**Kick-off: small bomb disposal robot**

Police and army disposal teams ask us for a small wheeled bomb disposal robot with an arm. Two people carry it to a bus or a stairwell, then drive it by camera from behind cover. We expect to build 40 a year, each to order, for teams that buy one or two and bring their own tool. It is a premium product: dependability comes before price, but the price will be compared.

What it must do:

- Drive at 0.6 m/s, climb a 20° slope, turn on the spot on dry concrete, work in rain and wade 100 mm of water.
- Lift 5 kg at any reach, and hold the tool at least 250 mm ahead of the wheels. It must also catch bag handles.
- Carry and aim the teams' recoilless disruptor, which has a 25 mm barrel and a two-pole M8 firing plug. The operator needs a view along the tool and a view of the whole scene.
- Work by radio at 500 m, or on 60 m of cable that it carries itself.
- Run for 75 minutes at a mean draw of 140 W, on 24 V.
- Pass a 600 mm aisle, and ride ready to run in a load bay 1,000 mm long and 700 mm high.
- Weigh no more than 35 kg.

If the stop is pressed or the power fails, the arm must hold its load, and the crew must be able to lower it by hand. No single fault may fire the tool.

We are a small sheet-metal and machine shop. At this volume we can't pay for press dies or moulds, and one fitter builds each robot from start to finish, so units should be finished on the bench and then joined.

# The design

**What 5 kg at full stretch asks**

The arm sets the loads. The tool clamp can stand 876 mm from the shoulder with the head turned. There the load, a 1.5 kg head and a 0.8 kg sliding tube ask 49 N × 0.88 m + 15 N × 0.80 m + 8 N × 0.49 m, about 59 N·m. On a 20° slope the slewing axis sees 59 × sin 20°, or 20 N·m.

For the wheels I take 42.5 kg with the load on. The slope and some rolling drag need 162 N, which is 7.2 N·m a side on 178 mm tyres. Turning on the spot is worse.

**Six wheels, because turning costs more than climbing**

Skid steering needs no steering gear and turns on the spot, but the end wheels scrub sideways. Over a 429 mm wheelbase and a 400 mm track, at a friction of 0.8, four wheels would need 15.9 N·m a side. A middle pair takes a third of the weight and doesn't scrub, which brings this down to 10.6. One 120 W gear motor a side gives 11 N·m, and 22 for moments.

A motor in every wheel, strong enough to pull when the other two on its side lose their grip, would weigh 6 × 1.79 = 10.7 kg. Two motors with four chains and eight sprockets weigh 5.2 kg, so each motor turns the middle axle through a pair of equal gears, and 06B chains drive the ends. At peak a chain pulls 22 / 0.0229 = 960 N. The motors are 158 mm long and the hull is 246 mm wide inside, so they can't lie end to end. One lies ahead of the middle axle and one behind it.

Each 15 mm axle, in 42CrMo4, runs in two 6002 bearings in a turned housing with a lip seal and an O-ring. The wheel's centre stands 29.5 mm outside the outer bearing's middle. A drop that puts 1,000 N on one wheel bends the axle at 89 MPa.

**A hull that wades**

The axles are 89 mm above ground, so the wading line lies above them. The hull is welded from 5052 sheet: side plates of 8 mm, which give the housings a seat and threads, a 5 mm floor that carries the gears' 772 N at peak, and 3 mm skins round the chains. Laser cutting and simple bends suit 40 a year. The 8 mm deck is screwed on in sealant, and a latched lid with a foam gasket gives access to the battery.

**Reach that fits the load bay**

A fixed boom of this reach would make the robot about 1.1 m long with its cable guide rod fitted, which is too much for the bay. An elbow needs a second strong joint halfway out. A worm set and motor of the slewing axis' size weigh 0.9 kg, all of it ahead of the shoulder. A telescope's motor, screw and nut weigh 0.63 kg, and the motor sits behind the shoulder.

So a 20 mm square stainless tube slides 300 mm out of a 30 mm aluminium boom, in acetal guides. Run out, the guides still span 89 mm. The tube sees about 32 N·m at the front guide, or 44 MPa. With the head in line, guide friction then takes roughly 180 N, and the Tr12 × 3 screw gives 280 N at 30 mm/s. With a lead angle of about 5°, the screw should also hold without power.

**Joints that hold when the power goes**

Worm drives turn shoulder and slew, since they give a large ratio in one stage and resist being driven back. The shoulder's 6 N·m motor, 40:1 and an efficiency of 0.33 give 79 N·m against the 59. Its worm has a lead angle of 5.7°, too near creeping to trust, so the motor has a brake with a hand release. The slewing worm, at 4.8°, should hold alone. It gives 26 N·m against 20 if its efficiency is 0.41, but only 21 at the shoulder's 0.33. Both worms end in a 6 mm hexagon socket behind a plug, for winding by hand. The worm sets are bought, because ground worms and throated bronze wheels are a specialist's work. We mill their housings.

The slew stops at ±90°, so the harness can pass up through the hollow spindle without a slip ring.

**Aiming the tool and the second camera**

Tool and overview camera each need pan and tilt, which makes four axes. I use one cartridge four times, built and set on the bench. A 22 mm gear motor of 0.9 N·m drives two spur stages, together 9.3:1, for 7 N·m at the axis. The clamp's centre is 114 mm from the pan axis, so 5 kg asks 5.6 N·m.

A knock would strip the small gears, so the last one drives through a slip clutch. 2,400 N on two faces at 10.6 mm and a friction of 0.25 to 0.4 slip at 13 to 20 N·m, under the gearhead's 23. The encoder sits on the axis' side of the clutch, so a slip loses no position.

**Cable, power and firing line**

The reel holds 75 m of 3 mm cable. A felt brake drags it with 0.3 N·m so that it doesn't overrun, and a guide rod leads the cable clear of the wheels. The controller halts the robot at 70 m.

The battery holds 25.6 V × 9 Ah = 230 Wh, and the work takes 175. The stop button cuts the drives by a relay and by a separate gate, and leaves the video on. The firing line passes a key and three switches in series under two controllers, and is shorted at rest.

A coiled cable along the boom follows the telescope, and free loops gripped by glands cross the shoulder.

**How the shop makes and builds it**

Blocks such as cheeks, housings and bridges are milled from 6061, and shafts are turned. Small gears are hobbed and most are hardened. The tail cover, nose box and wiper cap are sintered in nylon powder, which needs no mould.

The fitter welds and paints the hull, screws in the axle cartridges, adds drives and electrics, then lowers on the deck with its slewing unit. Turret, boom, telescope, head, overview camera and reel follow, and the wheels come last. An aiming box comes out as a unit, as does an end axle once its wheel and chain are off, or the telescope once head, wrist, tail cover, motor and tail gear are off. A middle axle must first lose its gear, which is too large for the side plate's bore.

**Check against the brief**

- Speed: met, 75 rpm gives 0.70 m/s.
- Slope: met by calculation, 7.2 of 11 N·m.
- Turning on dry concrete: to be tested. 10.6 of 11 N·m is a thin margin, and a load held ahead shifts weight to the end wheels; the motors' 22 N·m for moments is the reserve, and how long they can give it has to be worked out.
- Rain and wading: to be tested.
- 5 kg in the clamp: met by calculation at shoulder and head. The slew isn't shown on a 20° slope: its worm's efficiency has to be measured, and below 0.32 it needs a stronger motor. The telescope is to be tested with the head turned sideways, since the load then twists the tube in its guides and adds friction.
- Tool ahead of the wheels: met, 305 mm with the barrel pointing forward.
- Bag handles, 25 mm barrel, M8 plug and two views: met, by a 59 mm hook, a 25 mm clamp, a two-pole M8 socket and a camera on each aiming box.
- Radio at 500 m: to be tested.
- Cable: met, 70 m.
- 75 minutes at 140 W on 24 V: met by calculation.
- Aisle: met, 510 mm wide.
- Load bay: met, about 830 long and 590 high with the rod.
- 35 kg: **missed**. The parts add up to about 37.5 kg. The 8 mm hull plates, worm housings and drive gears weigh 5 kg together, so pocketing them, which costs milling time, won't save 2.5 kg. The reel with its bracket, 1.8 kg, must also come off without tools, and I'll ask the buyer whether it may be carried separately; whether pockets can save the other 0.7 kg and the weight of brakes and handles has to be worked out.
- Carrying by two: not shown. The model has no handles yet; their places and weight have to be settled.
- Holding without power: **missed** at the head, met at the shoulder, where a 0.1 N·m brake faces at most 59 / (40 × 100) = 15 mN·m. Slew and telescope hold by friction alone, and the overview camera's axes have no brakes, so theirs is to be tested. At the head, 5 kg puts up to 5.6 / (9.3 × 196) = 3 mN·m on a motor, more than I trust its friction to hold, so both motors there need a brake. The box has no room behind either and must grow; if that moves the clamp outward, the pan drive's 7 N·m has to be checked again.
- Lowering by hand: met.
- Firing safety: to be tested, once every single fault in switches, controllers and harness has been worked through.
- No dies or moulds: met.
- Bench-built units: met for most, but the shoulder's worm drive and the middle axles' gears are put together on the robot. That stays open until I've worked out how to finish them on the bench.
- Price: not costed.

I accept some limits. The controller, not a stop, keeps the arm off the hull: the boom rises 80° only near straight ahead, and 47° when slewed. Near one end of the head's pan the tilt is limited too, or the tool plate would meet the boom. The clamp has no recoil slide, so it takes recoilless tools only. With 5 kg held out sideways, little stability is left for a side slope, so loads are carried drawn in. The controller must see to that: a tilt sensor on the main board, not in the model yet, has to give it the hull's slope, and it must halt any move of arm or wheels that would tip the robot, but leave the way back open. The limits have to be worked out and tested, and will cost reach on side slopes, which I must put to the buyer.

The model that follows has neither the head's brakes, the handles, the tilt sensor nor the savings in weight yet, and I won't release it until these and the tipping limits are settled.

design.py (build123d, millimetres) builds the pieces and their assembly, and ends with product, the parts list, where each made piece names the folder of its shop programs. Its other words: bodies: what moves as one, the first standing still; joins: how the copies of a body hold; joints: a tree, each at 0 in the pose drawn; stops: copies that meet at the end of a range; couples: gears, screws, belts and cables; rolls: how it runs on the floor; cables: drawn only; order: each copy with the way it comes from, and how far; show: about six seconds of the product at work; along: threaded on before the wire is fixed; yearly: how many are made in a year; spec: the ratings, loads, sizes and flows of such a product; drives: what moves each axis; tools: tool points with their payload; tolerances: datums, sizes and fits that matter, by piece. Part 1 of 6:

FILE: design.py
"""A six-wheeled bomb disposal robot with a telescopic arm, two aiming boxes and a tether reel."""

import math
from collections import namedtuple

from build123d import *


X, Y, Z = Vector(1, 0, 0), Vector(0, 1, 0), Vector(0, 0, 1)
FOOT = (Align.CENTER, Align.CENTER, Align.MIN)

# ---- Threads (ISO 261), clearance holes (ISO 273), fits
PITCH = {2: 0.4, 3: 0.5, 4: 0.7, 5: 0.8, 6: 1, 8: 1.25, 12: 1.5}
CLEAR = {2: 2.4, 3: 3.4, 4: 4.5, 5: 5.5, 6: 6.6}
COUNTERBORE = {3: 6.5, 4: 8, 5: 10, 6: 11}
EDGE = 0.5  # lead-in chamfer
QUENCH_R = 0.6  # inside corners of hardened pieces
PILOT_PLAY = 0.04  # a spigot in its register
BOND_PLAY = 0.02  # a shaft in a hub that is bonded on
SETTING_SHIM = 0.5  # DIN 988, chosen on fitting to take up the end play
FOAM_T, FOAM_SET, FOAM_W = 1.5, 1, 2.5  # gaskets in the rebates of covers
BEARINGS = {608: (8, 22, 7), 695: (5, 13, 4), 6002: (15, 32, 9), 6005: (25, 47, 12), 6801: (12, 21, 5), "F6802": (15, 24, 5), 6804: (20, 32, 7), 7001: (12, 28, 8)}  # ISO 15: bore, outside, width
RING_FLANGE, RING_FLANGE_T = 26, 1.1  # of the F6802
SEAT_PRESS = 0.01  # the middle of M7
SEATS = {size: round(outside - SEAT_PRESS, 2) for size, (_, outside, _) in BEARINGS.items()}
DOWEL_FIT, DOWEL_OVER = 0.02, 0.005  # a dowel's own hole is reamed under size, that of the piece which comes off it over; m6
PIN_SEATS, PIN_SLIPS = ({d: round(d + way * DOWEL_FIT, 2) for d in (3, 4, 5, 6)} for way in (-1, 1))
KEYS = {12: (4, 4, 2.5, 1.8), 15: (5, 5, 3, 2.3), 25: (8, 7, 4, 3.3)}  # DIN 6885 by shaft: width, height, depth in shaft and in hub
CIRCLIPS = {15: (14.3, 1), 20: (19, 1.2), 25: (23.9, 1.2)}  # DIN 471 by shaft: groove diameter, thickness
CLIP_PLAY = 0.1
CLIP_T, CLIP_GROOVE = CIRCLIPS[25][1], CIRCLIPS[25][1] + CLIP_PLAY
GLANDS = {12: (7, 15, 6, 18), 16: (10, 18, 10, 20)}  # EN 62444 by thread: largest cable, across flats, thread length, height
GLAND_HOLE, GLAND_NUT_T = 12.3, 3

# ---- Wheels; sizes along an axle count from the side plate's inner face
TYRE_D, TYRE_W, TRACK = 178, 110, 400
LUGS, LUG_H, LUG_W = 24, 5, 6
AXLE_Z = TYRE_D / 2
CHAIN_PITCH, CHAIN_LINKS, SPROCKET_TEETH = 9.525, 60, 15  # ISO 606, 06B-1
WHEEL_PITCH = (CHAIN_LINKS - SPROCKET_TEETH) * CHAIN_PITCH / 2
RIM_SEAT, RIM_LIP, RIM_DISH, RIM_L, RIM_WEB, RIM_LIP_T = 70, 77, 64, 46, 4, 2.5
HUB_D, HUB_T, HUB_PILOT, HUB_L, HUB_PCD = 62, 10, 28, 22, 50
AXLE_D, COLLAR_D, COLLAR_L = 15, 20, 9
HOUSING_SPIGOT, HOUSING_FLANGE, HOUSING_FLANGE_T, HOUSING_D, HOUSING_L, HOUSING_PCD = 52, 68, 6, 42, 59, 60
SEAL_W = 7  # DIN 3760
ORING_BORE, ORING_CORD, ORING_GROOVE, ORING_GROOVE_W, ORING_AT = 48, 2, 48.9, 2.7, 4  # ISO 3601
SPROCKET_L, SPROCKET_T, SHIM_T, END_WASHER_T = 15, 5.3, 2, 3
DRIVE_MODULE, DRIVE_TEETH, DRIVE_FACE, DRIVE_HUB_D, DRIVE_HUB_L = 1.5, 38, 12, 28, 6
DRIVE_BACKLASH, WORM_BACKLASH, SPUR_BACKLASH, FINE_BACKLASH = 0.15, 0.1, 0.08, 0.05
MOTOR_X, MOTOR_FACE = -DRIVE_MODULE * DRIVE_TEETH - 0.2, 62  # the gears stand 0.2 apart for the welded hull's scatter
MOTOR_D, MOTOR_L, MOTOR_PILOT, MOTOR_PCD, MOTOR_SHAFT = 52, 158, 32, 44, 12
MOUNT_W, MOUNT_T, MOUNT_SCREWS, MOUNT_DOWELS = 60, 10, 32, 50
TENSIONER_D, TENSIONER_L, TENSIONER_X, TENSIONER_Z, TENSIONER_TRAVEL = 24, 32, 128, 128, 30  # the travel takes up 8.5 mm, 1.5 % of a chain
TENSIONER_PIN, TENSIONER_PIN_L, TENSIONER_THREAD, SLIDER_T, SLIDER_SCREWS, SLIDER_SCREW_Z = 14, 34.5, 14, 4, 36, 94

# ---- Hull
HULL_END, HULL_HALF, HULL_BOTTOM, CASE_TOP, HULL_TOP = 249, 131, 50, 132, 170
FRONT_X, REAR_X, DECK_X, CASE_Y = -168, 223, 116, 62
PLATE_T, SKIN_T, SKIN_BEND = 8, 3, 4.5
FLOOR_T = 5  # the floor carries the wheel drives' tooth forces to the side plates
INSIDE, FLOOR_Z, DECK_Z = HULL_HALF - PLATE_T, HULL_BOTTOM + FLOOR_T, HULL_TOP - PLATE_T
DECK_SCREWS = (140, 172, 204)
LID_T, LID_BEND, LID_END, LID_SKIRT, LID_GAP, GASKET_T, GASKET_SET = 2, 3, 128, 16, 1, 6, 4
LID_Z = HULL_TOP + GASKET_SET
RIB_X, RIB_W, RIB_H, RIB_HALF, PAD_W, PAD_T = 102, 15, 10, 120, 50, 13
LATCH_X, LATCH_Z, LATCH_SCREWS, BAIL_WIRE, BAIL_Y = 107, 140, 22, 2.4, 141
CATCH_W, CATCH_T, CATCH_FROM, CATCH_TO, CATCH_LIP, CATCH_SCREWS = 14, 2, 102, 141, 8, (108, 118)
NOSE_L, NOSE_W, NOSE_H, NOSE_Z, NOSE_SCREWS, LAMP_Y, MICROPHONE_Y = 70, 64, 24, 98, 46, 11, -13
NOSE_RIM, NOSE_FOAM_T, NOSE_FOAM_SET, NOSE_WINDOW, NOSE_END = 2, 3, 2, (30, 12), 14
VENT_AT, CHARGER_AT = (142, 100), (170, -102)
KEY_AT, TOOL_KEY_AT, SWITCH_HOLE, PORT_D = (40, 88), (-40, 88), 16.2, 20
BATTERY, BATTERY_X = (68, 160, 108), -125.5
TRAY_Z, TRAY_T, TRAY_HALF, TRAY_FROM, TRAY_TO = 125, 2, 100, -112, 100
TRIM_T, TRIM_LEG, BATTERY_PLAY = 1.5, 3, 0.3
MAIN_BOARD, MAIN_BOARD_AT, MAIN_BOARD_HOLES, STANDOFF_L = (150, 100), (20, 47), (140, 90), 8
AXIS_BOARD, AXIS_BOARD_HOLES, BOARD_T = (58, 28), 50, 1.6
TURRET_BOARD, TURRET_BOARD_HOLES, TURRET_BOARD_WINDOW, TURRET_STANDOFF_L = (56, 72), [(x, y) for x in (-24, 24) for y in (-32, 20)], 20, 10
MAIN_PLUGS = {"battery": (-68, -14), "left motor": (-4, -41), "right motor": (40, -41), "arm": (68, -26), "yaw motor": (69, -1), "yaw reader": (69, 15), "stop": (69, 28),
              "key": (54, 44), "tool key": (30, 44), "modem": (10, 44), "video": (-13, 44), "radio": (-30, 44), "lamp": (-46, 44)}
TURRET_PLUGS = {"harness": (0, -29), "shoulder": (-12, 32), "telescope": (15, 32), "head": (24.5, 2), "overview": (-24.5, 5), "reel": (-24.5, -15), "sensor": (24.5, -18)}
AXIS_PLUGS = {"first motor": (-12, 10), "second motor": (15, 10), "bus": (-9, -10.3), "camera": (8.5, -10.3), "tool": (18, -10.3)}
MODULE, MODULE_X, MODULE_YS, MODULE_SCREWS = (60, 24, 22), -47, (-22, -49, -85), 70

# ---- Worm drives of yaw and shoulder; z runs from the carrier's face into the housing
WormDrive = namedtuple("WormDrive", "name module teeth worm_d face drum_d bore pocket pcd screw_angles dowel_angle keys")
YAW_DRIVE = WormDrive("Yaw worm", module=1.5, teeth=42, worm_d=18, face=14, drum_d=86, bore=68, pocket=29.5, pcd=77, screw_angles=(-30, 30, 90, 150, 210), dowel_angle=60, keys=(0,))
SHOULDER_DRIVE = WormDrive("Worm", module=2, teeth=40, worm_d=20, face=16, drum_d=93, bore=87, pocket=31, pcd=96, screw_angles=(-15, 55, 125, 195), dowel_angle=-60, keys=(0, 180))  # GOST 2144, centres 50
DRUM_L, DRUM_BOSS_R, WORM_THREAD_L, WORM_HEXAGON = 46, 5.5, 30, 6
BARREL, BARREL_HALF, BARREL_SCREWS, WORM_Z = 40, 39, 34, 22
WORM_SHOULDER, WORM_END, CAP_T, CAP_SPIGOT = 28, 52, 4, 3
ADAPTER_L, COUPLING_D, COUPLING_FROM, COUPLING_L = 34, 14, 38, 30  # the yaw's motor lies in line with its worm
SPUR_MODULE, SPUR_TEETH, SPUR_FACE, CASE_WALL, CASE_T = 1, 39, 8, 1.5, 11.5  # the shoulder's stands beside its worm
ARM_MOTOR_D, ARM_MOTOR_PILOT, ARM_MOTOR_PCD, ARM_MOTOR_SHAFT, ARM_MOTOR_FLAT = 36, 22, 28, 8, 3  # the flat from the axis
YAW_MOTOR_L, YAW_MOTOR_OUT, SHOULDER_MOTOR_L, SHOULDER_MOTOR_OUT = 100, 20, 122, 15.5
JOINT_D, WHEEL_FROM, WHEEL_TO, SPACER_D, WHEEL_HUB_D, WHEEL_WASHER_T = 25, 4, 30, 30, 44, 1  # the washer keeps the hub off the bearing's outer ring
JOINT_KEY_L = WHEEL_TO - WHEEL_WASHER_T - WHEEL_FROM  # the shoulder's two keys, at three quarters each, bear 61 MPa under 5 kg at full reach and 99 at the drive's peak
JOINT_KEY_AT = WHEEL_FROM + JOINT_KEY_L / 2
KEY_ANGLE = 190  # of the wheel's key as drawn
DRUM_TURN = 90  # the shoulder's worm stands upright behind the drum
DRUM_BACK_ANGLES, DRUM_BACK_PCD = (0, 120, 180), 62

# ---- Base and turret
YAW_X, BASE_L, BASE_W, BASE_T, BASE_SCREWS, PEDESTAL_D, PEDESTAL_TOP = 171, 74, 144, 6, (50, 130), 70, 183
YAW_RANGE, YAW_BEARING_Z, STOP_PIN_D, STOP_PIN_R, STOP_ANGLE = 90, 167, 6, 29, 93
PORT_AT = (-(YAW_DRIVE.worm_d + YAW_DRIVE.module * YAW_DRIVE.teeth) / 2, DECK_Z - WORM_Z)
SPINDLE_FLANGE, SPINDLE_FLANGE_T, SPINDLE_PCD, SPINDLE_BORE, SPINDLE_END = 48, 7, 36, 13, 104
YAW_SEAL = (30, 40, 4)  # shaft, outside, width
HOLDER_SPIGOT, MAGNET_HOLDER_L, SENSOR_GAP, SENSOR_FOOT = 5, 8, 1.5, 4.5  # the shoulder's magnet stands clear of the steel shaft
TURRET_Z, TURRET_T, TURRET_HALF, TURRET_FROM, TURRET_TO = 185, 18, 26, 140, 206
TURRET_SCREWS, TURRET_DOWELS, TURRET_SCREW_Z, TURRET_DOWEL_Z, TURRET_CLIP_Z = (148, 196), {-1: (159, 185), 1: (159, 187)}, 193, 196, 194
SHOULDER = Vector(200, 0, 246)
CHEEK_T, BOX_FROM, BOX_TO, BOX_Y, BOX_BOTTOM, BOX_TOP, BOX_DEPTH, BOX_LID_T = 8, 163, 237, 78, 207, 299, 34, 3
BOX_SCREWS = [(x, z) for x in (BOX_FROM + 4, BOX_TO - 4) for z in (BOX_BOTTOM + 6, BOX_TOP - 4)]
GLAND_Y, GLAND_ZS, HARNESS_HOLE, TURRET_BOARD_Z = 57, (227, 250, 273), (178, 222), 252.5
HARNESS = ((7, -2.2, 0), (3, 3.3, -1.9), (3, 3.3, 1.9))  # the arm's cable, the aerial's and the stop button's: diameter, and place beside the spindle's axis
GROMMETS = {"floor": (16, 12, HARNESS), "cheek": (14, 18, HARNESS), "head": (12.5, 3, ((8, 0, 0),)), "camera": (6.5, 5, ((2.5, 0, 0),))}  # hole, wall and ways
SHELF_FROM, SHELF_TO, SHELF_END, SHELF_T, SHELF_SCREWS = 180, 236, 100, 6, (190, 226)
STOP_AT, AERIAL_AT, AERIAL_L = (272, 124), (268, 186), 85  # on the shelf's wing, away from boom and wheels; the aerial stands outside the camera's sweep
NECK, NECK_H, NECK_STEP, NECK_ROUND, NECK_AT, NECK_FACE_SCREWS = 42, 53, 43, 41, (201, 76), [(y, 30) for y in (-12, 0)]

# ---- The pinion on the motors of telescope and aiming boxes
FINE_MODULE, FINE_TEETH, FINE_FACE, FINE_NECK, FINE_NECK_D = 0.5, 18, 3.5, 0.4, 7
FINE_SHAFT, FINE_FLAT, FINE_PLAY = 5, 2, 0.04  # the flat from the axis

# ---- Boom; x runs from the shoulder toward the tail, z square to the boom
BOOM_DROOP, BOOM_Z, BOOM_W, BOOM_WALL, BOOM_R, BOOM_TIP = 10, 35, 30, 2, 3, -372
ROOT_W, ROOT_FRONT, ROOT_R = 48, -40, 20
TUBE_W, TUBE_TIP, TUBE_END, STROKE = 20, -400, 15, 300
GUIDE_LIP, FRONT_GUIDE_L, REAR_GUIDE_L, STOCK_PLAY, GUIDE_SCREW_XS = 2.5, 45, 42, 0.3, (-362, -342)  # the play outlasts the tubes' scatter
NUT_SCREWS = [(5, BOOM_Z + z) for z in (-5.5, 5.5)]  # beside the nut's bore
WIPER_T, WIPER_SET, WIPER_GRIP, WIPER_CAP_T, WIPER_CAP_L, WIPER_CAP_PLAY = 1.5, 1.25, 0.15, 1.5, 16, 0.2
SCREW_D, SCREW_LEAD, SCREW_TIP = 12, 3, -312  # ISO 2904 Tr12 x 3
TAIL_END, TAIL_W, TAIL_BOTTOM, TAIL_TOP, TAIL_WALL, WALL_T = 129, 50, 10, 94, 2, 18
TAIL_STEP, TAIL_SLOPE = 35, (47, 66)  # the underside rises, and leaves a finger 25 to the deck with the boom up
TAIL_TEETH, TAIL_COLLAR_L, TAIL_HUB_D, TAIL_HUB_L, TAIL_PLATE_T, POST_L, RETAINER_T = 85, 4, 18, 6, 3, 8, 1.5
TAIL_MOTOR_D, TAIL_MOTOR_L, TAIL_ENCODER_L, TAIL_MOTOR_PILOT, TAIL_MOTOR_PCD = 32, 70, 6, 16, 26
WALL_SCREWS, POST_AT, POST_RISE, PLATE_DOWELS, COVER_SCREWS = (38, 22), (38, 14), 2, (24, 18), 20
HOOD_X, HOOD_LOW, HOOD_TOP, HOOD_W, HOOD_OUT, DRAIN_D, STRAP_XS = 64, 36, 54, 16, 8, 3, (-250, -110)
TAIL_GLAND_XS, TAIL_GLAND_Z, HOOD_HOLE, HOOD_WAY = (92, 114), 47, 6, (-28.2, 44.5)  # glands on the far side, for the head's cable and the motor's
WRIST_FROM, WRIST_W, WRIST_BOTTOM, WRIST_T, PAN_X = -378, 34, 8, 8, -462
SOCKET_PLAY, WRIST_SCREW_X, WRIST_SCREW_SPAN, WRIST_SCREW_SUNK = 0.2, -389.5, 11, 12  # one screw from the side and two from below draw the tube into the socket's corner

# ---- Aiming box; z is the pan axis, y the tilt axis, the cover lies toward -x
AIM_OPEN, AIM_BACK, AIM_NEAR, AIM_FAR, AIM_H, AIM_R = -30, 22, -37.5, 66, 74, 8
AIM_WALL, AIM_THICK, AIM_ROOF, AIM_ROOM_R, AIM_RIM, AIM_RIM_T, AIM_COVER_T = 3, 6, 2.5, 5.2, 3, 5, 8
TILT_Z, BRIDGE_AT, BRIDGE_T, BRIDGE_SCREWS, BRIDGE_DOWELS = 36, 32.4, 5, (-21, 11), (-15.5, 5.5)  # a bridge's inner face counts from the outside of the wall that its shaft passes
PILLARS, PILLAR_D, PILLAR_L, PILLAR_SPIGOT = ((14, -28), (14, 17.5)), 8, 12, (6, 4.5)
# Two spur stages, 51 : 18 and 56 : 17; 7 N m at the axis ask 0.83 of the gear motor and 11 N m ask 1.3
AIM_MODULE, AIM_GEAR, AIM_PINION, AIM_FACE, AIM_LIFT, LAY_TEETH = 0.6, 56, 17, 7, 1.3, 51  # the lift: of the teeth over the bridge
LAY_D, LAY_PLAY, LAY_FLAT, LAY_FLOAT, BUSH_D, BUSH_L = 6, 0.02, 2.25, 0.1, 8, 6  # the flats from the axis; ISO 3547 bushes
AIM_MOTOR_R, AIM_MOTOR_ANGLE, AIM_MOTOR_D, AIM_GEARHEAD_L, AIM_MOTOR_L, AIM_MOTOR_PCD, AIM_MOTOR_PILOT_L = 28.8, 217, 22, 31, 55, 18, 1
AIM_RING_D, AIM_RING_T, READER_GAP, READER_R, READER_ANGLE, READER_SCREWS = 22, 4, 0.5, 17, -75, 7  # an absolute encoder on the axis' side of the clutch
AIM_SHAFT, AIM_FLANGE, AIM_SEAT, AIM_PCD = 12, 28, 6, 21
AIM_RING_SEAT = BEARINGS[6801][1] + BOND_PLAY  # the 6801 is tight on its shaft, and slides into this seat with it
AIM_END, AIM_END_FLAT = 10, 4.2  # the shaft's end and its two flats, from the axis
# Slip clutch: three soft springs, pressed 0.75 to 2400 N, on two linings of friction 0.25 to 0.4 at a mean radius of 10.6 slip at 13 to 20 N m, and at 10.5 or more after 0.25 of wear; the gearhead bears 23
CLUTCH_D, CLUTCH_HUB, CLUTCH_FLAT, CLUTCH_TAIL, CLUTCH_L, CLUTCH_SCREW_AT = 28, 14, 6.2, 11, 14.2, -4.2
CLUTCH_WEB, LINING_T, CLUTCH_PLATE_T, CLUTCH_NUT_T = 3, 1, 1.5, 2.5
DISC_SPRINGS, DISC_SPRING_T, DISC_SPRING_CONE = 3, 0.8, 0.25  # nested; the cone's height as fitted, 1 when free
CLUTCH_THREAD = (1, 4.5)  # pitch and length
AIM_RANGES = {"Head": ((-50, 130), (-90, 90)), "Overview": ((-150, 150), (-60, 60))}  # pan, tilt
AIM_STOP_D, AIM_STOP_R, AIM_STOP_DEPTH, AIM_STOP_PAST, TILT_STOP_ANGLES = 5, 17, 3, 3, {"Head": 180, "Overview": 120}  # a pin in an arc slot, just past each end of a range
AIM_BOARD_AT, BOSS_AT, BOSS_D, BOSS_L, BOSS_SCREWS, LEAD_GLAND_AT, FLOOR_GLAND_AT, LEAD_GLAND_HOLE = (27, 21), (-10, 48), 40, 16, 30, (20, 60), (-8, 37), 16.5
HEAD_PAN, HEAD_TILT, CAMERA_PAN, CAMERA_TILT = -45, 7, 22, 8
AIM_DOWEL_ANGLE, WRIST_PIN_ANGLE, NECK_PIN_ANGLE = 45, 135, 45  # of the flanges' dowels
AIM_FLAT_ANGLE = 15  # of a shaft's flats to its flange's holes

# ---- On the tilt flanges; x runs rearward, y up, z outward from the flange
TOOL_T, HOOK_TOP, HOOK_W, HOOK_TIP, HOOK_LEG = 8, 99, 14, 52, -34
EYE_FRONT, EYE_L, EYE_W, EYE_H, EYE_Y, EYE_BORES, EYE_SCREWS = -98, 57, 50, 26, 38, (12, 38), (-84, -56)
CLAMP_FRONT, CLAMP_L, CLAMP_Y, CLAMP_Z, CLAMP_BORE, CLAMP_SCREWS = -68, 44, 5, 24, 25, (-42, -30)
CLAMP_DOWELS, EYE_DOWELS = [(-36, CLAMP_Y + y) for y in (-11, 11)], (-91, -48)  # they keep barrel and camera in line
ARM_T, SPY_FRONT, SPY_L, SPY_W, SPY_Y, SPY_SCREWS = 6, -34, 52, 30, 30, (-20, 4)
BULLET_D, BULLET_L, BEZEL_D, BEZEL_L = 18, 44, 22, 6
CLIP_AT, SOCKET_CLIP_AT, CLIP_REACH, CLIP_RISE, NECK_CLIP_Z = (-17, 78), (-22, 54), 14, 5.5, 21

# ---- Tether reel; z runs outward from the robot's middle plane
REEL_AT, REEL_D, REEL_FROM, REEL_W, REEL_T, REEL_PLATE_T = (241, 272), 136, 94, 64, 3, 5
CORE_D, CORE_PCD, REEL_AXLE_D, REEL_AXLE_FLANGE, REEL_AXLE_PCD, REEL_SPAN, SLIP_RING_D = 50, 41, 20, 44, 33, 34, 12.5
REEL_FLANGE_T, REEL_BORE, REEL_SLOT_L, REEL_SLOT_ANGLE = 4, 7, 28, 80
REEL_GROMMET_D, REEL_GROMMET_L, REEL_GROMMET_SEAT, REEL_GROMMET_AT, REEL_LEAD_D = 10, 5, 9, 5, 3  # it keeps the rain in the bracket's slot from the slip ring
REEL_NECK, DRAG_D, DRAG_BORE, DRAG_T, DRAG_PLATE_T, WAVE_SET, DRAG_PIN_AT = 23.5, 35, 28, 1.5, 1.5, 2.15, (19, 80)  # 45 N on the felt drag the reel with 0.3 N m
KNOB_AT, KNOB_D, KNOB_L = (55, 8), 16, 18
ROD_AT, ROD_ANGLE, ROD_D, ROD_L, HOLDER_L, HOLDER_W, HOLDER_T, HOLDER_SCREWS = (305, 341), 53, 10, 310, 68, 34, 16, 18
ROD_INSET, ROD_SLIT, ROD_LUG_W, ROD_LUG_L = 10, 1.5, 14, 9  # the holder's end is a slit clamp
EYELET_BORE, EYELET_R, EYELET_FLARE, EYELET_SPIGOT = 4, 7.5, 85, 8  # it bends the tether over three diameters' radius
ANCHOR_D, ANCHOR_L, ANCHOR_HOLE, ANCHOR_Z = 8, 8, 3.5, 55  # the sleeve on the tether's inner end


# ---- Sketches and features that many pieces share

def frame(origin, z=Z, x=None):
    return Plane(origin=origin, z_dir=z, x_dir=x).location


def polar(radius, angle, *rest):
    return (radius * math.cos(math.radians(angle)), radius * math.sin(math.radians(angle)), *rest)


def circle_of(diameter, count, z, start=0):
    return [polar(diameter / 2, start + 360 * k / count, z) for k in range(count)]


def corners(width, height, z):
    return [(i * width / 2, j * height / 2, z) for i in (-1, 1) for j in (-1, 1)]


def hole(d, depth, points, way=-Z):
    """Plain holes from the points along way."""
    with Locations(*[frame(p, way) for p in points]):
        Cylinder(d / 2, depth, align=FOOT, mode=Mode.SUBTRACT)


def lead_in(d, points, way=-Z, size=EDGE):
    with Locations(*[frame(p, way) for p in points]):
        Cone(d / 2 + size, d / 2 - 0.1, size + 0.1, align=FOOT, mode=Mode.SUBTRACT)


def seat(d, depth, points, way=-Z):
    """A bored seat with its lead-in."""
    hole(d, depth, points, way)
    lead_in(d, points, way)


def blind_thread(m, depth, points, way=-Z):
    hole(m, depth, points, way)
    hole(round(m - PITCH[m], 1), depth + 2 * PITCH[m], points, way)


def counterbored(m, depth, sunk, points, way=-Z):
    hole(CLEAR[m], depth, points, way)
    hole(COUNTERBORE[m], sunk, points, way)


def countersunk(m, depth, points, way=-Z):
    """For ISO 10642."""
    hole(CLEAR[m], depth, points, way)
    lead_in(CLEAR[m], points, way, (2.24 * m - CLEAR[m]) / 2)


def block(low, high, mode=Mode.ADD):
    size = [abs(b - a) for a, b in zip(low, high)]
    with Locations(tuple((a + b) / 2 for a, b in zip(low, high))):
        Box(*size, mode=mode)


def outline(points, plane=Plane.XY):
    """A sketch through (x, y) or (x, y, corner radius)."""
    with BuildSketch(mode=Mode.PRIVATE) as sketch:
        flat = [p[:2] for p in points]
        area = sum(a[0] * b[1] - b[0] * a[1] for a, b in zip(flat, flat[1:] + flat[:1]))
        Polygon(*(flat if area > 0 else flat[::-1]), align=None)
        for x, y, radius in (p for p in points if len(p) > 2 and p[2]):
            fillet(sketch.vertices().sort_by_distance((x, y, 0))[0], radius)
    return plane * sketch.sketch


def oblong(x0, y0, x1, y1, radius=0, plane=Plane.XY):
    return outline([(x0, y0, radius), (x1, y0, radius), (x1, y1, radius), (x0, y1, radius)], plane)


def square(width, radius, z=0):
    return oblong(-width / 2, -width / 2, width / 2, width / 2, radius, Plane.XY.offset(z))


def belt(circles, plane=Plane.XY):
    """The outline of a band round (x, y, radius), given anticlockwise; radius 0 is a sharp corner."""
    runs = []
    for (x0, y0, r0), (x1, y1, r1) in zip(circles, circles[1:] + circles[:1]):
        out = math.degrees(math.atan2(y1 - y0, x1 - x0) - math.acos((r0 - r1) / math.hypot(x1 - x0, y1 - y0)))
        runs.append((Vector(x0, y0) + Vector(polar(r0, out)), Vector(x1, y1) + Vector(polar(r1, out)), out))
    with BuildSketch(mode=Mode.PRIVATE) as sketch:
        with BuildLine():
            for before, run, (x, y, radius) in zip(runs[-1:] + runs, runs, circles):
                if radius:
                    CenterArc((x, y), radius, before[2], (run[2] - before[2]) % 360)
                Line(run[0], run[1])
        make_face()
    return plane * sketch.sketch


def turned(start, outside, inside=(), edge=EDGE):
    """The half section of a turned piece from z = start: (diameter, length) outside and inside, with chamfered corners."""
    def steps(rows):
        z, points = start, []
        for d, length in rows:
            points += [Vector(d / 2, z), Vector(d / 2, z + length)]
            z += length
        return points
    ring = steps(outside) + steps(inside or [(0, sum(length for _, length in outside))])[::-1]
    points = []
    for a, b, c in zip(ring[-1:] + ring, ring, ring[1:] + ring[:1]):
        if edge and b.X > 0 and (b - a).cross(c - b).Z > 0 and min((b - a).length, (c - b).length) > 2.9 * edge:
            points += [b + (a - b).normalized() * edge, b + (c - b).normalized() * edge]
        else:
            points.append(b)
    return outline([(p.X, p.Y) for p in points], Plane.XZ)


def angle_section(leg_x, leg_y, thickness, radius, plane):
    """The section of sheet bent square: its outer corner at the origin, its legs toward leg_x and leg_y."""
    tx, ty = math.copysign(thickness, leg_x), math.copysign(thickness, leg_y)
    return outline([(0, 0, radius + thickness), (leg_x, 0), (leg_x, ty), (tx, ty, radius), (tx, leg_y), (0, leg_y)], plane)


def teeth(module, count, backlash, helix=0):
    """The outline of an involute gear of 20 degrees, with a tooth on +x."""
    lean = math.cos(math.radians(helix))
    pitch, angle = module * count / 2 / lean, math.atan(math.tan(math.radians(20)) / lean)
    base, tip, root = pitch * math.cos(angle), pitch + module, pitch - 1.25 * module

    def flank(r, side, turn):
        roll = math.acos(min(base / r, 1))
        half = math.pi / 2 / count - backlash / 2 / pitch + math.tan(angle) - angle - math.tan(roll) + roll
        return polar(r, turn + side * math.degrees(half))
    low = max(base, root)
    with BuildSketch(mode=Mode.PRIVATE) as sketch:
        with BuildLine():
            edges = []
            for turn, following in ((360 * k / count, 360 * (k + 1) / count) for k in range(count)):
                for side in (-1, 1):
                    edges.append(Edge.make_three_point_arc(*(flank(r, side, turn) for r in (low, (low + tip) / 2, tip))))
                    if low > root:
                        edges.append(Edge.make_line(flank(root, side, turn), flank(low, side, turn)))
                edges.append(Edge.make_line(flank(tip, -1, turn), flank(tip, 1, turn)))
                edges.append(Edge.make_line(flank(root, 1, turn), flank(root, -1, following)))
            add(edges)
        make_face()
    return sketch.sketch


def hub_keyway(shaft, z0, z1, radius=0, angle=0):
    """Broached, at angle to +x; radius: of the corners, in a hub that is quenched."""
    width, _, _, depth = KEYS[shaft]
    extrude(oblong(0, -width / 2, shaft / 2 + depth + radius / 2, width / 2, radius, Plane((0, 0, z0), x_dir=polar(1, angle, 0), z_dir=Z)), z1 - z0, mode=Mode.SUBTRACT)


def flatted(d, flat, z=0, sides=(1,)):
    """A round with a flat toward +x, or toward both sides; flat counts from the axis."""
    with BuildSketch(mode=Mode.PRIVATE) as sketch:
        Circle(d / 2)
        with Locations(*[(side * (flat + d / 2), 0) for side in sides]):
            Rectangle(d, d, mode=Mode.SUBTRACT)
    return Plane.XY.offset(z) * sketch.sketch


def flatted_bore(z0, z1):
    """Broached, for the 8 mm shafts of the worm drives."""
    extrude(flatted(ARM_MOTOR_SHAFT, ARM_MOTOR_FLAT, z0), z1 - z0, mode=Mode.SUBTRACT)


def two_flats(flat, z0, z1):
    for side in (-1, 1):
        block((side * flat, -10, z0), (side * 10, 10, z1), Mode.SUBTRACT)


def hexagon(across, bore=0, z=0):
    with BuildSketch(mode=Mode.PRIVATE) as sketch:
        RegularPolygon(across / 2, 6, major_radius=False)
        if bore:
            Circle(bore / 2, mode=Mode.SUBTRACT)
    return Plane.XY.offset(z) * sketch.sketch


def arc_slot(radius, width, start, end, plane):
    with BuildSketch(mode=Mode.PRIVATE) as sketch:
        SlotArc(Edge.make_three_point_arc(*(polar(radius, angle) for angle in (start, (start + end) / 2, end))), width)
    return plane * sketch.sketch


def hub_root(d, z):
    """Fills the corner between a hardened gear and its hub."""
    with Locations((0, 0, z)):
        Cone(d / 2 + QUENCH_R, d / 2, QUENCH_R, align=FOOT)


def keyseat(shaft, length, z, angle=0):
    """The sketch of a key or its seat, on the seat's floor, at angle to +x."""
    width, _, depth, _ = KEYS[shaft]
    with BuildSketch(mode=Mode.PRIVATE) as sketch:
        SlotOverall(length, width)
    return Plane(polar(shaft / 2 - depth, angle, z), x_dir=Z, z_dir=polar(1, angle, 0)) * sketch.sketch


def sleeve(outside, inside, length, edge=0.3):
    with BuildPart() as part:
        revolve(turned(0, [(outside, length)], [(inside, length)], edge), Axis.Z)
    return part.part


# ---- Hull

def make_side_plate():
    round_ = SKIN_BEND + SKIN_T
    with BuildPart() as part:
        extrude(outline([(-HULL_END, HULL_BOTTOM), (HULL_END, HULL_BOTTOM), (HULL_END, CASE_TOP, round_), (REAR_X, CASE_TOP), (REAR_X, DECK_Z), (DECK_X, DECK_Z),
                         (DECK_X, HULL_TOP), (FRONT_X, HULL_TOP), (FRONT_X, CASE_TOP), (-HULL_END, CASE_TOP, round_)]), PLATE_T)
        for axle in (-WHEEL_PITCH, 0, WHEEL_PITCH):
            seat(HOUSING_SPIGOT, PLATE_T, [(axle, AXLE_Z, PLATE_T)])
            lead_in(HOUSING_SPIGOT, [(axle, AXLE_Z, 0)], Z)
            hole(4, PLATE_T, [(axle + x, AXLE_Z + y, z) for x, y, z in circle_of(HOUSING_PCD, 4, PLATE_T, 45)])
        hole(6, PLATE_T, [(x + dx / 2, SLIDER_SCREW_Z, PLATE_T) for x in (-TENSIONER_X, TENSIONER_X) for dx in (-SLIDER_SCREWS, SLIDER_SCREWS)])  # chain tensioners
        hole(3, PLATE_T, [(x + dx / 2, LATCH_Z, PLATE_T) for x in (-LATCH_X, LATCH_X) for dx in (-LATCH_SCREWS, LATCH_SCREWS)])
        blind_thread(4, 10, [(x, DECK_Z, PLATE_T / 2) for x in DECK_SCREWS], -Y)
    return part.part


def make_floor():
    half = [(REAR_X, CASE_Y), (HULL_END, CASE_Y), (HULL_END, INSIDE), (-HULL_END, INSIDE), (-HULL_END, CASE_Y), (FRONT_X, CASE_Y)]
    with BuildPart() as part:
        extrude(outline(half + [(x, -y) for x, y in half[::-1]]), FLOOR_T)
        for d, apart in ((CLEAR[5], MOUNT_SCREWS), (PIN_SEATS[4], MOUNT_DOWELS)):  # the dowels' holes are reamed after welding, from the middle axles' bores
            hole(d, FLOOR_T, [(side * (MOTOR_X + dx / 2), -side * (MOTOR_FACE + MOUNT_T / 2), FLOOR_T) for side in (-1, 1) for dx in (-apart, apart)])
    return part.part


def bulkhead(top):
    """Between the side plates, with a way for the chains at each side."""
    half = [(CASE_Y + SKIN_T, FLOOR_Z), (CASE_Y + SKIN_T, CASE_TOP - SKIN_T), (INSIDE, CASE_TOP - SKIN_T), (INSIDE, top)]
    return outline(half + [(-x, y) for x, y in half[::-1]])


def make_front_wall():
    with BuildPart() as part:
        extrude(bulkhead(HULL_TOP), PLATE_T)
        counterbored(4, PLATE_T, 4.5, [(x / 2, NOSE_Z, PLATE_T) for x in (-NOSE_SCREWS, NOSE_SCREWS)])
        extrude(oblong(-7, NOSE_Z - 7, 7, HULL_TOP - 3, 4.5, Plane.XY.offset(PLATE_T)), -5, mode=Mode.SUBTRACT)  # cable way ahead of the battery
        hole(9, PLATE_T, [(0, NOSE_Z, PLATE_T)])
    return part.part


def make_rear_wall():
    with BuildPart() as part:
        extrude(bulkhead(DECK_Z), SKIN_T)
        hole(SWITCH_HOLE, SKIN_T, [(*p, SKIN_T) for p in (KEY_AT, TOOL_KEY_AT)])
        hole(PORT_D, SKIN_T, [(*PORT_AT, SKIN_T)])  # in line with the yaw's worm, for its plug and the key that winds it
    return part.part


def case_cap(length):
    with BuildPart() as part:
        extrude(angle_section(length, FLOOR_Z - CASE_TOP, SKIN_T, SKIN_BEND, Plane.XZ), (INSIDE - CASE_Y - SKIN_T) / 2, both=True)
    return part.part


def case_cheek(length):
    with BuildPart() as part:
        extrude(outline([(0, 0, SKIN_BEND + SKIN_T), (length, 0), (length, FLOOR_Z - CASE_TOP), (0, FLOOR_Z - CASE_TOP)]), SKIN_T)
    return part.part


def make_nose_cap():
    return case_cap(HULL_END + FRONT_X)


def make_tail_cap():
    return case_cap(HULL_END - REAR_X)


def make_nose_cheek():
    return case_cheek(HULL_END + FRONT_X)


def make_tail_cheek():
    return case_cheek(HULL_END - REAR_X)


def make_deck():
    with BuildPart() as part:
        extrude(oblong(DECK_X, -HULL_HALF, REAR_X, HULL_HALF), PLATE_T)
        seat(YAW_DRIVE.bore, PLATE_T, [(YAW_X, 0, PLATE_T)])
        hole(CLEAR[4], PLATE_T, [(x, side * (HULL_HALF - PLATE_T / 2), PLATE_T) for x in DECK_SCREWS for side in (-1, 1)])
        hole(4, PLATE_T, [(YAW_X - x, y, PLATE_T) for x, y in drum_screws(YAW_DRIVE)])
        hole(PIN_SEATS[3], PLATE_T, [(YAW_X - x, y, PLATE_T) for x, y in [drum_dowel(YAW_DRIVE)]])
        hole(6, PLATE_T, [(YAW_X + x, y, z) for x, y, z in corners(*BASE_SCREWS, PLATE_T)])
        hole(12, PLATE_T, [(*VENT_AT, PLATE_T), (*CHARGER_AT, PLATE_T)])
    return part.part


def make_lid():
    front, half, bend = FRONT_X - LID_GAP - LID_T, HULL_HALF + LID_GAP + LID_T, LID_BEND + LID_T
    with BuildPart() as part:
        block((front + bend, bend - half, 0), (LID_END, half - bend, LID_T))
        for side in (-1, 1):
            extrude(angle_section(-side * 2 * bend, -LID_SKIRT, LID_T, LID_BEND, Plane((front + bend + LID_T, side * half, LID_T), x_dir=Y, z_dir=X)), LID_END - front - bend - LID_T, X)
        extrude(angle_section(2 * bend, -LID_SKIRT, LID_T, LID_BEND, Plane((front, 0, LID_T), x_dir=X, z_dir=-Y)), half - bend - LID_T, both=True)
        hole(4.2, LID_T, [(x, side * y, LID_T) for x in (-LATCH_X, LATCH_X) for side in (-1, 1) for y in CATCH_SCREWS])  # for clinch nuts
    return part.part


def make_lid_rib():
    with BuildPart() as part:  # keeps the lid's open edge down on the gasket
        extrude(outline([(0, 0), (RIB_W, 0), (RIB_W, LID_T), (LID_T, LID_T), (LID_T, RIB_H), (0, RIB_H)], Plane.XZ), RIB_HALF, both=True)
    return part.part


def make_lid_gasket():
    with BuildPart() as part:
        extrude(oblong(FRONT_X, -HULL_HALF, LID_END - 2, HULL_HALF, 2), GASKET_T)
        extrude(oblong(FRONT_X + PLATE_T, -INSIDE, LID_END - 2 - PLATE_T, INSIDE, 2), GASKET_T, mode=Mode.SUBTRACT)
    return part.part


def make_battery_pad():
    with BuildPart() as part:
        extrude(square(PAD_W, 5), PAD_T)
    return part.part


def make_catch_strip():
    with BuildPart() as part:
        extrude(angle_section(CATCH_FROM - CATCH_TO - 2 * CATCH_T, CATCH_LIP, CATCH_T, CATCH_T, Plane((CATCH_TO + 2 * CATCH_T, 0, 0), x_dir=X, z_dir=-Y)), CATCH_W / 2, both=True)
        hole(CLEAR[3], CATCH_T, [(x, 0, CATCH_T) for x in CATCH_SCREWS])
    return part.part


def make_latch():
    top, out = LID_Z + LID_T + CATCH_T + BAIL_WIRE / 2 - LATCH_Z, BAIL_Y - HULL_HALF
    with BuildPart() as part:  # base, lever and wire bail, shut and drawn as one
        extrude(oblong(-6, -20, 6, 18, 3), 1.5)
        extrude(oblong(-15, -4, 15, 4, 3.9), 1.5)
        extrude(outline([(18, 1, 0), (18, 12, 3), (2, 12), (-18, 9), (-26, 12), (-26, 10.5), (-17, 7), (4, 4), (8, 1)], Plane.YZ), 6, both=True)
        hole(CLEAR[3], 2, [(x / 2, 0, 1.5) for x in (-LATCH_SCREWS, LATCH_SCREWS)])
        with BuildLine() as path:
            FilletPolyline(*[(x, y, out) for x, y in ((-2, 9), (-10, 9), (-10, top), (10, top), (10, 9), (2, 9))], radius=3)
        with BuildSketch(Plane((-2, 9, out), x_dir=Y, z_dir=X)):
            Circle(BAIL_WIRE / 2)
        sweep(path=path.line)
    return part.part


def nose_section(inset, z=0):
    return oblong(inset - NOSE_W / 2, inset - NOSE_H / 2, NOSE_W / 2 - inset, NOSE_H / 2 - inset, 2, Plane.XY.offset(z))


def nose_window():
    return oblong(-NOSE_WINDOW[0] / 2, -NOSE_WINDOW[1] / 2, NOSE_WINDOW[0] / 2, NOSE_WINDOW[1] / 2, 3)


def make_nose_gasket():
    with BuildPart() as part:
        extrude(nose_section(NOSE_RIM + 0.3), NOSE_FOAM_T)
        extrude(nose_window(), NOSE_FOAM_T, mode=Mode.SUBTRACT)
        hole(CLEAR[4], NOSE_FOAM_T, [(x / 2, 0, 0) for x in (-NOSE_SCREWS, NOSE_SCREWS)], Z)
    return part.part


def make_nose_box():
    with BuildPart() as part:
        extrude(nose_section(0), NOSE_L)
        block((-NOSE_W / 2, NOSE_H / 2 - 1, 6), (NOSE_W / 2, NOSE_H / 2 + 3, 16))  # ridge across the root
        extrude(nose_section(NOSE_RIM), NOSE_FOAM_SET, mode=Mode.SUBTRACT)  # the gasket's recess
        extrude(nose_window(), NOSE_END, mode=Mode.SUBTRACT)
        extrude(nose_section(2.5, NOSE_END), NOSE_L - 2 * NOSE_END, mode=Mode.SUBTRACT)
        hole(BULLET_D + 0.3, NOSE_END, [(-LAMP_Y, 0, NOSE_L)])
        hole(BEZEL_D - 1.6, BEZEL_L, [(-LAMP_Y, 0, NOSE_L)])
        hole(10, NOSE_END, [(-MICROPHONE_Y, 0, NOSE_L)])
        hole(5, 10, [(x / 2, 0, NOSE_FOAM_SET) for x in (-NOSE_SCREWS, NOSE_SCREWS)], Z)  # for heat-set inserts
    return part.part


# ---- Wheels and their drive

def tyre_section(lugs):
    """Half the carcass; with lugs, the band that one side's tread fills."""
    crown, half = TYRE_D / 2 - LUG_H, TYRE_W / 2
    bead, lip = RIM_SEAT / 2 + 0.05, RIM_L - RIM_LIP_T  # room for the bead's adhesive
    with BuildSketch(Plane.XZ, mode=Mode.PRIVATE) as sketch:
        with BuildLine():
            if lugs:
                Polyline((crown + LUG_H, -8), (crown + LUG_H, 12), (crown + 2.5, 31), (crown - 4, 45), (crown - 16, half - 0.5), (crown - 17, half - 5.5),
                         (crown - 9.5, 42), (crown - 5, 29), (crown - 2, 0), (crown - 2, -8), close=True)
            else:
                ThreePointArc((crown - 3, -30), (crown, 0), (crown - 3, 30))
                ThreePointArc((crown - 7, -29), (crown - 4, 0), (crown - 7, 29))
                for s in (-1, 1):
                    ThreePointArc((crown - 3, s * 30), (crown - 11, s * 47), (crown - 27, s * half))
                    ThreePointArc((crown - 27, s * half), (bead + 12, s * (half - 2)), (bead + 4, s * (lip + 3)))
                    Polyline((bead + 4, s * (lip + 3)), (bead + 4, s * lip), (bead, s * lip), (bead, s * (lip - 7)), (bead + 6, s * (lip - 5)))
                    ThreePointArc((bead + 6, s * (lip - 5)), (bead + 13, s * (half - 7)), (crown - 27, s * (half - 4)))
                    ThreePointArc((crown - 27, s * (half - 4)), (crown - 14, s * 44), (crown - 7, s * 29))
        make_face()
    return sketch.sketch


def make_tyre():
    with BuildPart(mode=Mode.PRIVATE) as lug:
        revolve(tyre_section(True), Axis.Z)
        path = [(-14, -2), (3, 22), (11, 40), (14, 56)]
        extrude(outline([(y - LUG_W / 2, z) for y, z in path] + [(y + LUG_W / 2, z) for y, z in path[::-1]], Plane.YZ), TYRE_D, mode=Mode.INTERSECT)
    with BuildPart() as part:
        revolve(tyre_section(False), Axis.Z)
        pair = (lug.part, lug.part.mirror(Plane.XY))
        add([pair[k % 2].rotate(Axis.Z, 180 * k / LUGS, transform=True) for k in range(2 * LUGS)])
    return part.part


def make_rim_half():
    with BuildPart() as part:
        revolve(turned(0, [(RIM_SEAT, RIM_L - RIM_LIP_T), (RIM_LIP, RIM_LIP_T)], [(HUB_PILOT, RIM_WEB), (RIM_DISH, RIM_L - RIM_WEB)]), Axis.Z)
        hole(CLEAR[6], RIM_WEB, circle_of(HUB_PCD, 4, RIM_WEB, 45))
    return part.part


def make_wheel_hub():
    with BuildPart() as part:
        revolve(turned(0, [(24, 2), (HUB_D, HUB_T), (HUB_PILOT - PILOT_PLAY, HUB_L - HUB_T - 2)], [(AXLE_D, HUB_L)]), Axis.Z)
        hole(6, HUB_T, circle_of(HUB_PCD, 4, HUB_T + 2, 45))
        hub_keyway(AXLE_D, 0, HUB_L)
    return part.part


def make_axle_housing():
    _, bearing, width = BEARINGS[6002]
    with BuildPart() as part:
        revolve(turned(0, [(HOUSING_SPIGOT - PILOT_PLAY, PLATE_T), (HOUSING_FLANGE, HOUSING_FLANGE_T), (HOUSING_D, HOUSING_L - PLATE_T - HOUSING_FLANGE_T)],
                       [(SEATS[6002], width), (bearing - 4, HOUSING_L - 2 * width - SEAL_W), (SEATS[6002], width + SEAL_W)]), Axis.Z)
        revolve(turned(ORING_AT - ORING_GROOVE_W / 2, [(HOUSING_FLANGE, ORING_GROOVE_W)], [(ORING_GROOVE, ORING_GROOVE_W)], 0), Axis.Z, mode=Mode.SUBTRACT)
        hole(CLEAR[4], HOUSING_FLANGE_T, circle_of(HOUSING_PCD, 4, PLATE_T + HOUSING_FLANGE_T, 45))
    return part.part


def make_housing_seal():
    with BuildPart() as part:  # stretched into its groove
        Torus((ORING_GROOVE + ORING_CORD) / 2 - 0.2, ORING_CORD / 2)
    return part.part


COLLAR_AT = HOUSING_L - SEAL_W  # from the side plate's inner face, as are the axles' other sizes
HUB_AT = COLLAR_AT + COLLAR_L
AXLE_KINDS = {  # inner end, key length, key's middle
    "Short axle": (-SHIM_T - SPROCKET_L, 12, -SHIM_T - SPROCKET_L / 2 + 0.5),
    "Long axle": (-SHIM_T - 2 * SPROCKET_L, 12, -SHIM_T - 1.5 * SPROCKET_L + 0.5),
    "Middle axle": (-SHIM_T - 2 * SPROCKET_L - DRIVE_FACE - DRIVE_HUB_L, 45, -SHIM_T - 23.5)}


def axle(kind):
    end, key_length, key_at = AXLE_KINDS[kind]
    start, top = end + 0.5, HUB_AT + HUB_L - 0.5  # short of the hubs, so that the end screws clamp them
    with BuildPart() as part:
        revolve(turned(start, [(AXLE_D, COLLAR_AT - start), (COLLAR_D, COLLAR_L), (AXLE_D, top - HUB_AT)]), Axis.Z)
        blind_thread(6, 12, [(0, 0, top)])
        blind_thread(6, 12, [(0, 0, start)], Z)
        extrude(keyseat(AXLE_D, key_length, key_at), AXLE_D, mode=Mode.SUBTRACT)
        extrude(keyseat(AXLE_D, 16, HUB_AT + HUB_L / 2), AXLE_D, mode=Mode.SUBTRACT)
    return part.part


def make_short_axle():
    return axle("Short axle")


def make_long_axle():
    return axle("Long axle")


def make_middle_axle():
    return axle("Middle axle")


def make_bearing_sleeve():
    return sleeve(COLLAR_D, AXLE_D + 0.1, COLLAR_AT - 2 * BEARINGS[6002][2])


def make_sprocket_spacer():
    return sleeve(COLLAR_D, AXLE_D + 0.1, SHIM_T + SPROCKET_L)


SPROCKET_R = CHAIN_PITCH / 2 / math.sin(math.pi / SPROCKET_TEETH)


def make_sprocket():
    with BuildPart() as part:  # a gap and the keyway point along +x
        with BuildSketch():
            Circle(SPROCKET_R + 1.9)
            with PolarLocations(SPROCKET_R, SPROCKET_TEETH):
                Circle(3.25, mode=Mode.SUBTRACT)
                Polygon((-1.1, -3.05), (3, -4.5), (3, 4.5), (-1.1, 3.05), align=None, mode=Mode.SUBTRACT)
        extrude(amount=SPROCKET_T)
        Cylinder(DRIVE_HUB_D / 2, SPROCKET_L, align=FOOT)
        hole(AXLE_D, SPROCKET_L, [(0, 0, 0)], Z)
        hub_keyway(AXLE_D, 0, SPROCKET_L)
    return part.part

def make_chain():
    run, pins = WHEEL_PITCH / CHAIN_PITCH, []
    for k in range(CHAIN_LINKS):
        side, along = divmod(k, CHAIN_LINKS // 2)
        pin = Vector(along * CHAIN_PITCH, SPROCKET_R) if along < run else Vector(WHEEL_PITCH, 0) + Vector(polar(SPROCKET_R, 90 - (along - run) * 360 / SPROCKET_TEETH))
        pins.append(Vector(WHEEL_PITCH, 0) - pin if side else pin)
    links = [Location((a + b) / 2, (0, 0, math.degrees(math.atan2(b.Y - a.Y, b.X - a.X)))) for a, b in zip(pins, pins[1:] + pins[:1])]
    with BuildPart() as part:
        for places, start, thickness in ((links[::2], 2.9, 1.3), (links[1::2], 4.4, 1)):
            with BuildSketch(Plane.XY.offset(start), Plane.XY.offset(-start - thickness)):
                with Locations(*places):
                    SlotCenterToCenter(CHAIN_PITCH, 8.2)
            extrude(amount=thickness)
        with Locations(*pins):
            Cylinder(6.35 / 2, 5.8)
            Cylinder(3.28 / 2, 11.6)
    return part.part


def drive_gear(bore, mouth, way):
    """The shaft enters at z = mouth, along way."""
    with BuildPart() as part:
        extrude(teeth(DRIVE_MODULE, DRIVE_TEETH, DRIVE_BACKLASH), DRIVE_FACE)
        Cylinder(DRIVE_HUB_D / 2, DRIVE_FACE + DRIVE_HUB_L, align=FOOT)
        hub_root(DRIVE_HUB_D, DRIVE_FACE)
        seat(bore, DRIVE_FACE + DRIVE_HUB_L, [(0, 0, mouth)], way)
        hub_keyway(bore, 0, DRIVE_FACE + DRIVE_HUB_L, QUENCH_R)
    return part.part


def make_axle_gear():
    return drive_gear(AXLE_D, 0, Z)


def make_motor_gear():
    return drive_gear(MOTOR_SHAFT, DRIVE_FACE + DRIVE_HUB_L, -Z)


def make_drive_motor():
    with BuildPart() as part:  # gearhead, motor, brake and encoder
        revolve(turned(-MOTOR_L, [(46, 28), (MOTOR_D, 70), (MOTOR_D - 2, 2), (MOTOR_D, MOTOR_L - 100), (MOTOR_PILOT - PILOT_PLAY, 3)]), Axis.Z)
        hole(MOTOR_SHAFT + 0.1, 13, [(0, 0, 3)])
        hole(5, 10, circle_of(MOTOR_PCD, 4, 0, 45))
        block((-7, 20, 24 - MOTOR_L), (7, 29, 8 - MOTOR_L))  # plug
    return part.part


GEAR_AT = INSIDE + AXLE_KINDS["Middle axle"][0]
MOTOR_HUB_AT = GEAR_AT - DRIVE_HUB_L - MOTOR_FACE  # the motor gear's hub lies in the mount's bore, out of the long axle's chain
MOTOR_SHAFT_L = GEAR_AT + DRIVE_FACE - 0.5 - MOTOR_FACE


def make_drive_motor_shaft():
    with BuildPart() as part:  # with its key
        revolve(turned(-10, [(MOTOR_SHAFT, 13.2), (16, MOTOR_HUB_AT - 3.2), (MOTOR_SHAFT, MOTOR_SHAFT_L - MOTOR_HUB_AT)]), Axis.Z)
        extrude(keyseat(MOTOR_SHAFT, 14, MOTOR_SHAFT_L - 9), KEYS[MOTOR_SHAFT][1])
        hole(4, 12, [(0, 0, MOTOR_SHAFT_L)])
    return part.part


def make_motor_mount():
    low, high = FLOOR_Z - AXLE_Z, TRAY_Z - AXLE_Z
    with BuildPart() as part:
        extrude(oblong(-MOUNT_W / 2, low, MOUNT_W / 2, high, 2), MOUNT_T)
        seat(MOTOR_PILOT, MOUNT_T, [(0, 0, 0)], Z)
        counterbored(5, MOUNT_T, 5.5, circle_of(MOTOR_PCD, 4, MOUNT_T, 45))
        for y, way in ((low, Y), (high, -Y)):
            blind_thread(5, 9, [(x / 2, y, MOUNT_T / 2) for x in (-MOUNT_SCREWS, MOUNT_SCREWS)], way)
        hole(PIN_SLIPS[4], 8.5, [(x / 2, low, MOUNT_T / 2) for x in (-MOUNT_DOWELS, MOUNT_DOWELS)], Y)
    return part.part


def make_chain_tensioner():
    return sleeve(TENSIONER_D, TENSIONER_PIN + 0.2, TENSIONER_L, EDGE)  # a roller on the upper run


def make_tensioner_pin():
    with BuildPart() as part:
        revolve(turned(0, [(TENSIONER_PIN, TENSIONER_L + 0.5), (TENSIONER_PIN + 4, TENSIONER_PIN_L - TENSIONER_L - 0.5)], edge=0.3), Axis.Z)
        blind_thread(6, TENSIONER_THREAD, [(0, 0, 0)], Z)
    return part.part


SLIDER_SLOTS = [(x / 2, SLIDER_SCREW_Z - TENSIONER_Z) for x in (-SLIDER_SCREWS, SLIDER_SCREWS)]  # their lower ends


def make_tensioner_slider():
    half = SLIDER_SCREWS / 2 + 8
    with BuildPart() as part:  # drawn at the top of its travel, for a new chain
        with BuildSketch():
            add(oblong(-half, SLIDER_SLOTS[0][1] - 8, half, 10, 4))
            with Locations(*[(x, y + TENSIONER_TRAVEL / 2) for x, y in SLIDER_SLOTS]):
                SlotCenterToCenter(TENSIONER_TRAVEL, CLEAR[6], 90, mode=Mode.SUBTRACT)
        extrude(amount=SLIDER_T)
        countersunk(6, SLIDER_T, [(0, 0, 0)], Z)
    return part.part


# ---- Electrics in the hull

TRAY_SCREWS = [(side * (MOTOR_X + dx / 2), -side * (MOTOR_FACE + MOUNT_T / 2)) for side in (-1, 1) for dx in (-MOUNT_SCREWS, MOUNT_SCREWS)]
STANDOFFS = [(MAIN_BOARD_AT[0] + x, MAIN_BOARD_AT[1] + y) for x, y, _ in corners(*MAIN_BOARD_HOLES, 0)]
MODULE_NUTS = [(MODULE_X + dx / 2, y) for y in MODULE_YS for dx in (-MODULE_SCREWS, MODULE_SCREWS)]


BAY_X, BAY_Y = BATTERY_X + BATTERY[0] / 2 + BATTERY_PLAY + TRIM_T, BATTERY[1] / 2 + BATTERY_PLAY + TRIM_T


def make_edge_trim():
    def band(inside, outside, z):
        start = TRAY_FROM + 4
        half = [(start, BAY_Y + inside), (BAY_X + inside, BAY_Y + inside, 5 + inside), (BAY_X + inside, -BAY_Y - inside, 5 + inside), (start, -BAY_Y - inside)]
        return outline(half + [(start, -BAY_Y - outside), (BAY_X + outside, -BAY_Y - outside, 5 + outside), (BAY_X + outside, BAY_Y + outside, 5 + outside), (start, BAY_Y + outside)], Plane.XY.offset(z))
    with BuildPart() as part:  # keeps the tray's edge off the battery
        extrude(band(-TRIM_T, TRIM_LEG, -TRIM_T), TRAY_T + 2 * TRIM_T)
        extrude(band(0, TRIM_LEG + 1, 0), TRAY_T, mode=Mode.SUBTRACT)
    return part.part


def make_tray():
    with BuildPart() as part:  # its fork holds the battery
        extrude(outline([(TRAY_FROM, -TRAY_HALF, 3), (-3, -TRAY_HALF, 3), (-3, -10, 5), (TRAY_TO + 3, -10, 3), (TRAY_TO + 3, TRAY_HALF, 3), (TRAY_FROM, TRAY_HALF, 3),
                         (TRAY_FROM, BAY_Y, 3), (BAY_X, BAY_Y, 5), (BAY_X, -BAY_Y, 5), (TRAY_FROM, -BAY_Y, 3)]), TRAY_T)
        hole(CLEAR[5], TRAY_T, [(*p, TRAY_T) for p in TRAY_SCREWS])
        hole(4.2, TRAY_T, [(*p, TRAY_T) for p in STANDOFFS + MODULE_NUTS])
    return part.part


def make_main_board():
    with BuildPart() as part:
        Box(*MAIN_BOARD, BOARD_T, align=FOOT)
        hole(3.2, BOARD_T, corners(*MAIN_BOARD_HOLES, BOARD_T))
    return part.part


def make_axis_board():
    with BuildPart() as part:
        Box(*AXIS_BOARD, BOARD_T, align=FOOT)
        hole(3.2, BOARD_T, [(x / 2, 0, BOARD_T) for x in (-AXIS_BOARD_HOLES, AXIS_BOARD_HOLES)])
    return part.part


SENSOR_ON_BOARD = (0, SHOULDER.Z - TURRET_BOARD_Z)


def make_turret_board():
    with BuildPart() as part:  # the angle sensor stands through its window
        Box(*TURRET_BOARD, BOARD_T, align=FOOT)
        hole(3.2, BOARD_T, [(*p, BOARD_T) for p in TURRET_BOARD_HOLES])
        hole(TURRET_BOARD_WINDOW, BOARD_T, [(*SENSOR_ON_BOARD, BOARD_T)])
    return part.part


def make_battery():
    with BuildPart() as part:
        extrude(oblong(-BATTERY[0] / 2, -BATTERY[1] / 2, BATTERY[0] / 2, BATTERY[1] / 2, 4), BATTERY[2])
        for y in (30, 60):
            block((BATTERY[0] / 2, y - 8, 88), (BATTERY[0] / 2 + 8, y + 8, 97))  # keyed sockets: load, charger
    return part.part


def make_radio_module():
    with BuildPart() as part:
        Box(*MODULE, align=FOOT)
        extrude(oblong(-MODULE_SCREWS / 2 - 4, -6, MODULE_SCREWS / 2 + 4, 6, 3), 2)
        hole(CLEAR[3], 2, [(x / 2, 0, 2) for x in (-MODULE_SCREWS, MODULE_SCREWS)])
        block((MODULE[0] / 2, -6, 12), (MODULE[0] / 2 + 2, 6, 19))  # keyed socket
    return part.part


def panel_switch(head):
    with BuildPart() as part:  # IEC 60947-5-1, 16 mm; the panel's face at z = 0
        revolve(turned(-30, [(15, 18), (16, 12), *head]), Axis.Z)
    return part.part


def make_stop_button():
    return panel_switch([(22, 4), (14, 6), (30, 9)])


def make_key_switch():
    return panel_switch([(22, 7), (13, 4)])


def make_switch_nut():
    return sleeve(22, 16, 4)


def make_port_grommet():
    with BuildPart() as part:  # blind; a lip on each side of the wall
        revolve(turned(-SKIN_T - 1.5, [(PORT_D + 3, 1.5), (PORT_D + 0.4, SKIN_T), (PORT_D + 5, 2)], [(PORT_D - 4, SKIN_T + 1.5), (0, 2)], 0), Axis.Z)
    return part.part


def make_breather():
    with BuildPart() as part:
        revolve(turned(-8, [(12, 8), (19, 9)], [(6, 14), (0, 3)]), Axis.Z)
    return part.part


def make_charging_socket():
    with BuildPart() as part:
        revolve(turned(-16, [(9, 8), (12, 8), (24, 3), (18, 5)]), Axis.Z)
    return part.part


def make_microphone():
    with BuildPart() as part:
        revolve(turned(-7, [(9.7, 7)]), Axis.Z)
    return part.part


def bullet(bezel):
    with BuildPart() as part:  # its bezel's back at z = 0
        revolve(turned(-BULLET_L, [(BULLET_D - 0.05, BULLET_L), (bezel, BEZEL_L)], [(0, BULLET_L + BEZEL_L - 2), (bezel - 6, 2)]), Axis.Z)
    return part.part


def make_camera():
    return bullet(BEZEL_D)


def make_lamp():
    return bullet(BEZEL_D - 2)


# ---- Worm drives

DRUM_BACK_SCREWS = [polar(DRUM_BACK_PCD / 2, a) for a in DRUM_BACK_ANGLES]
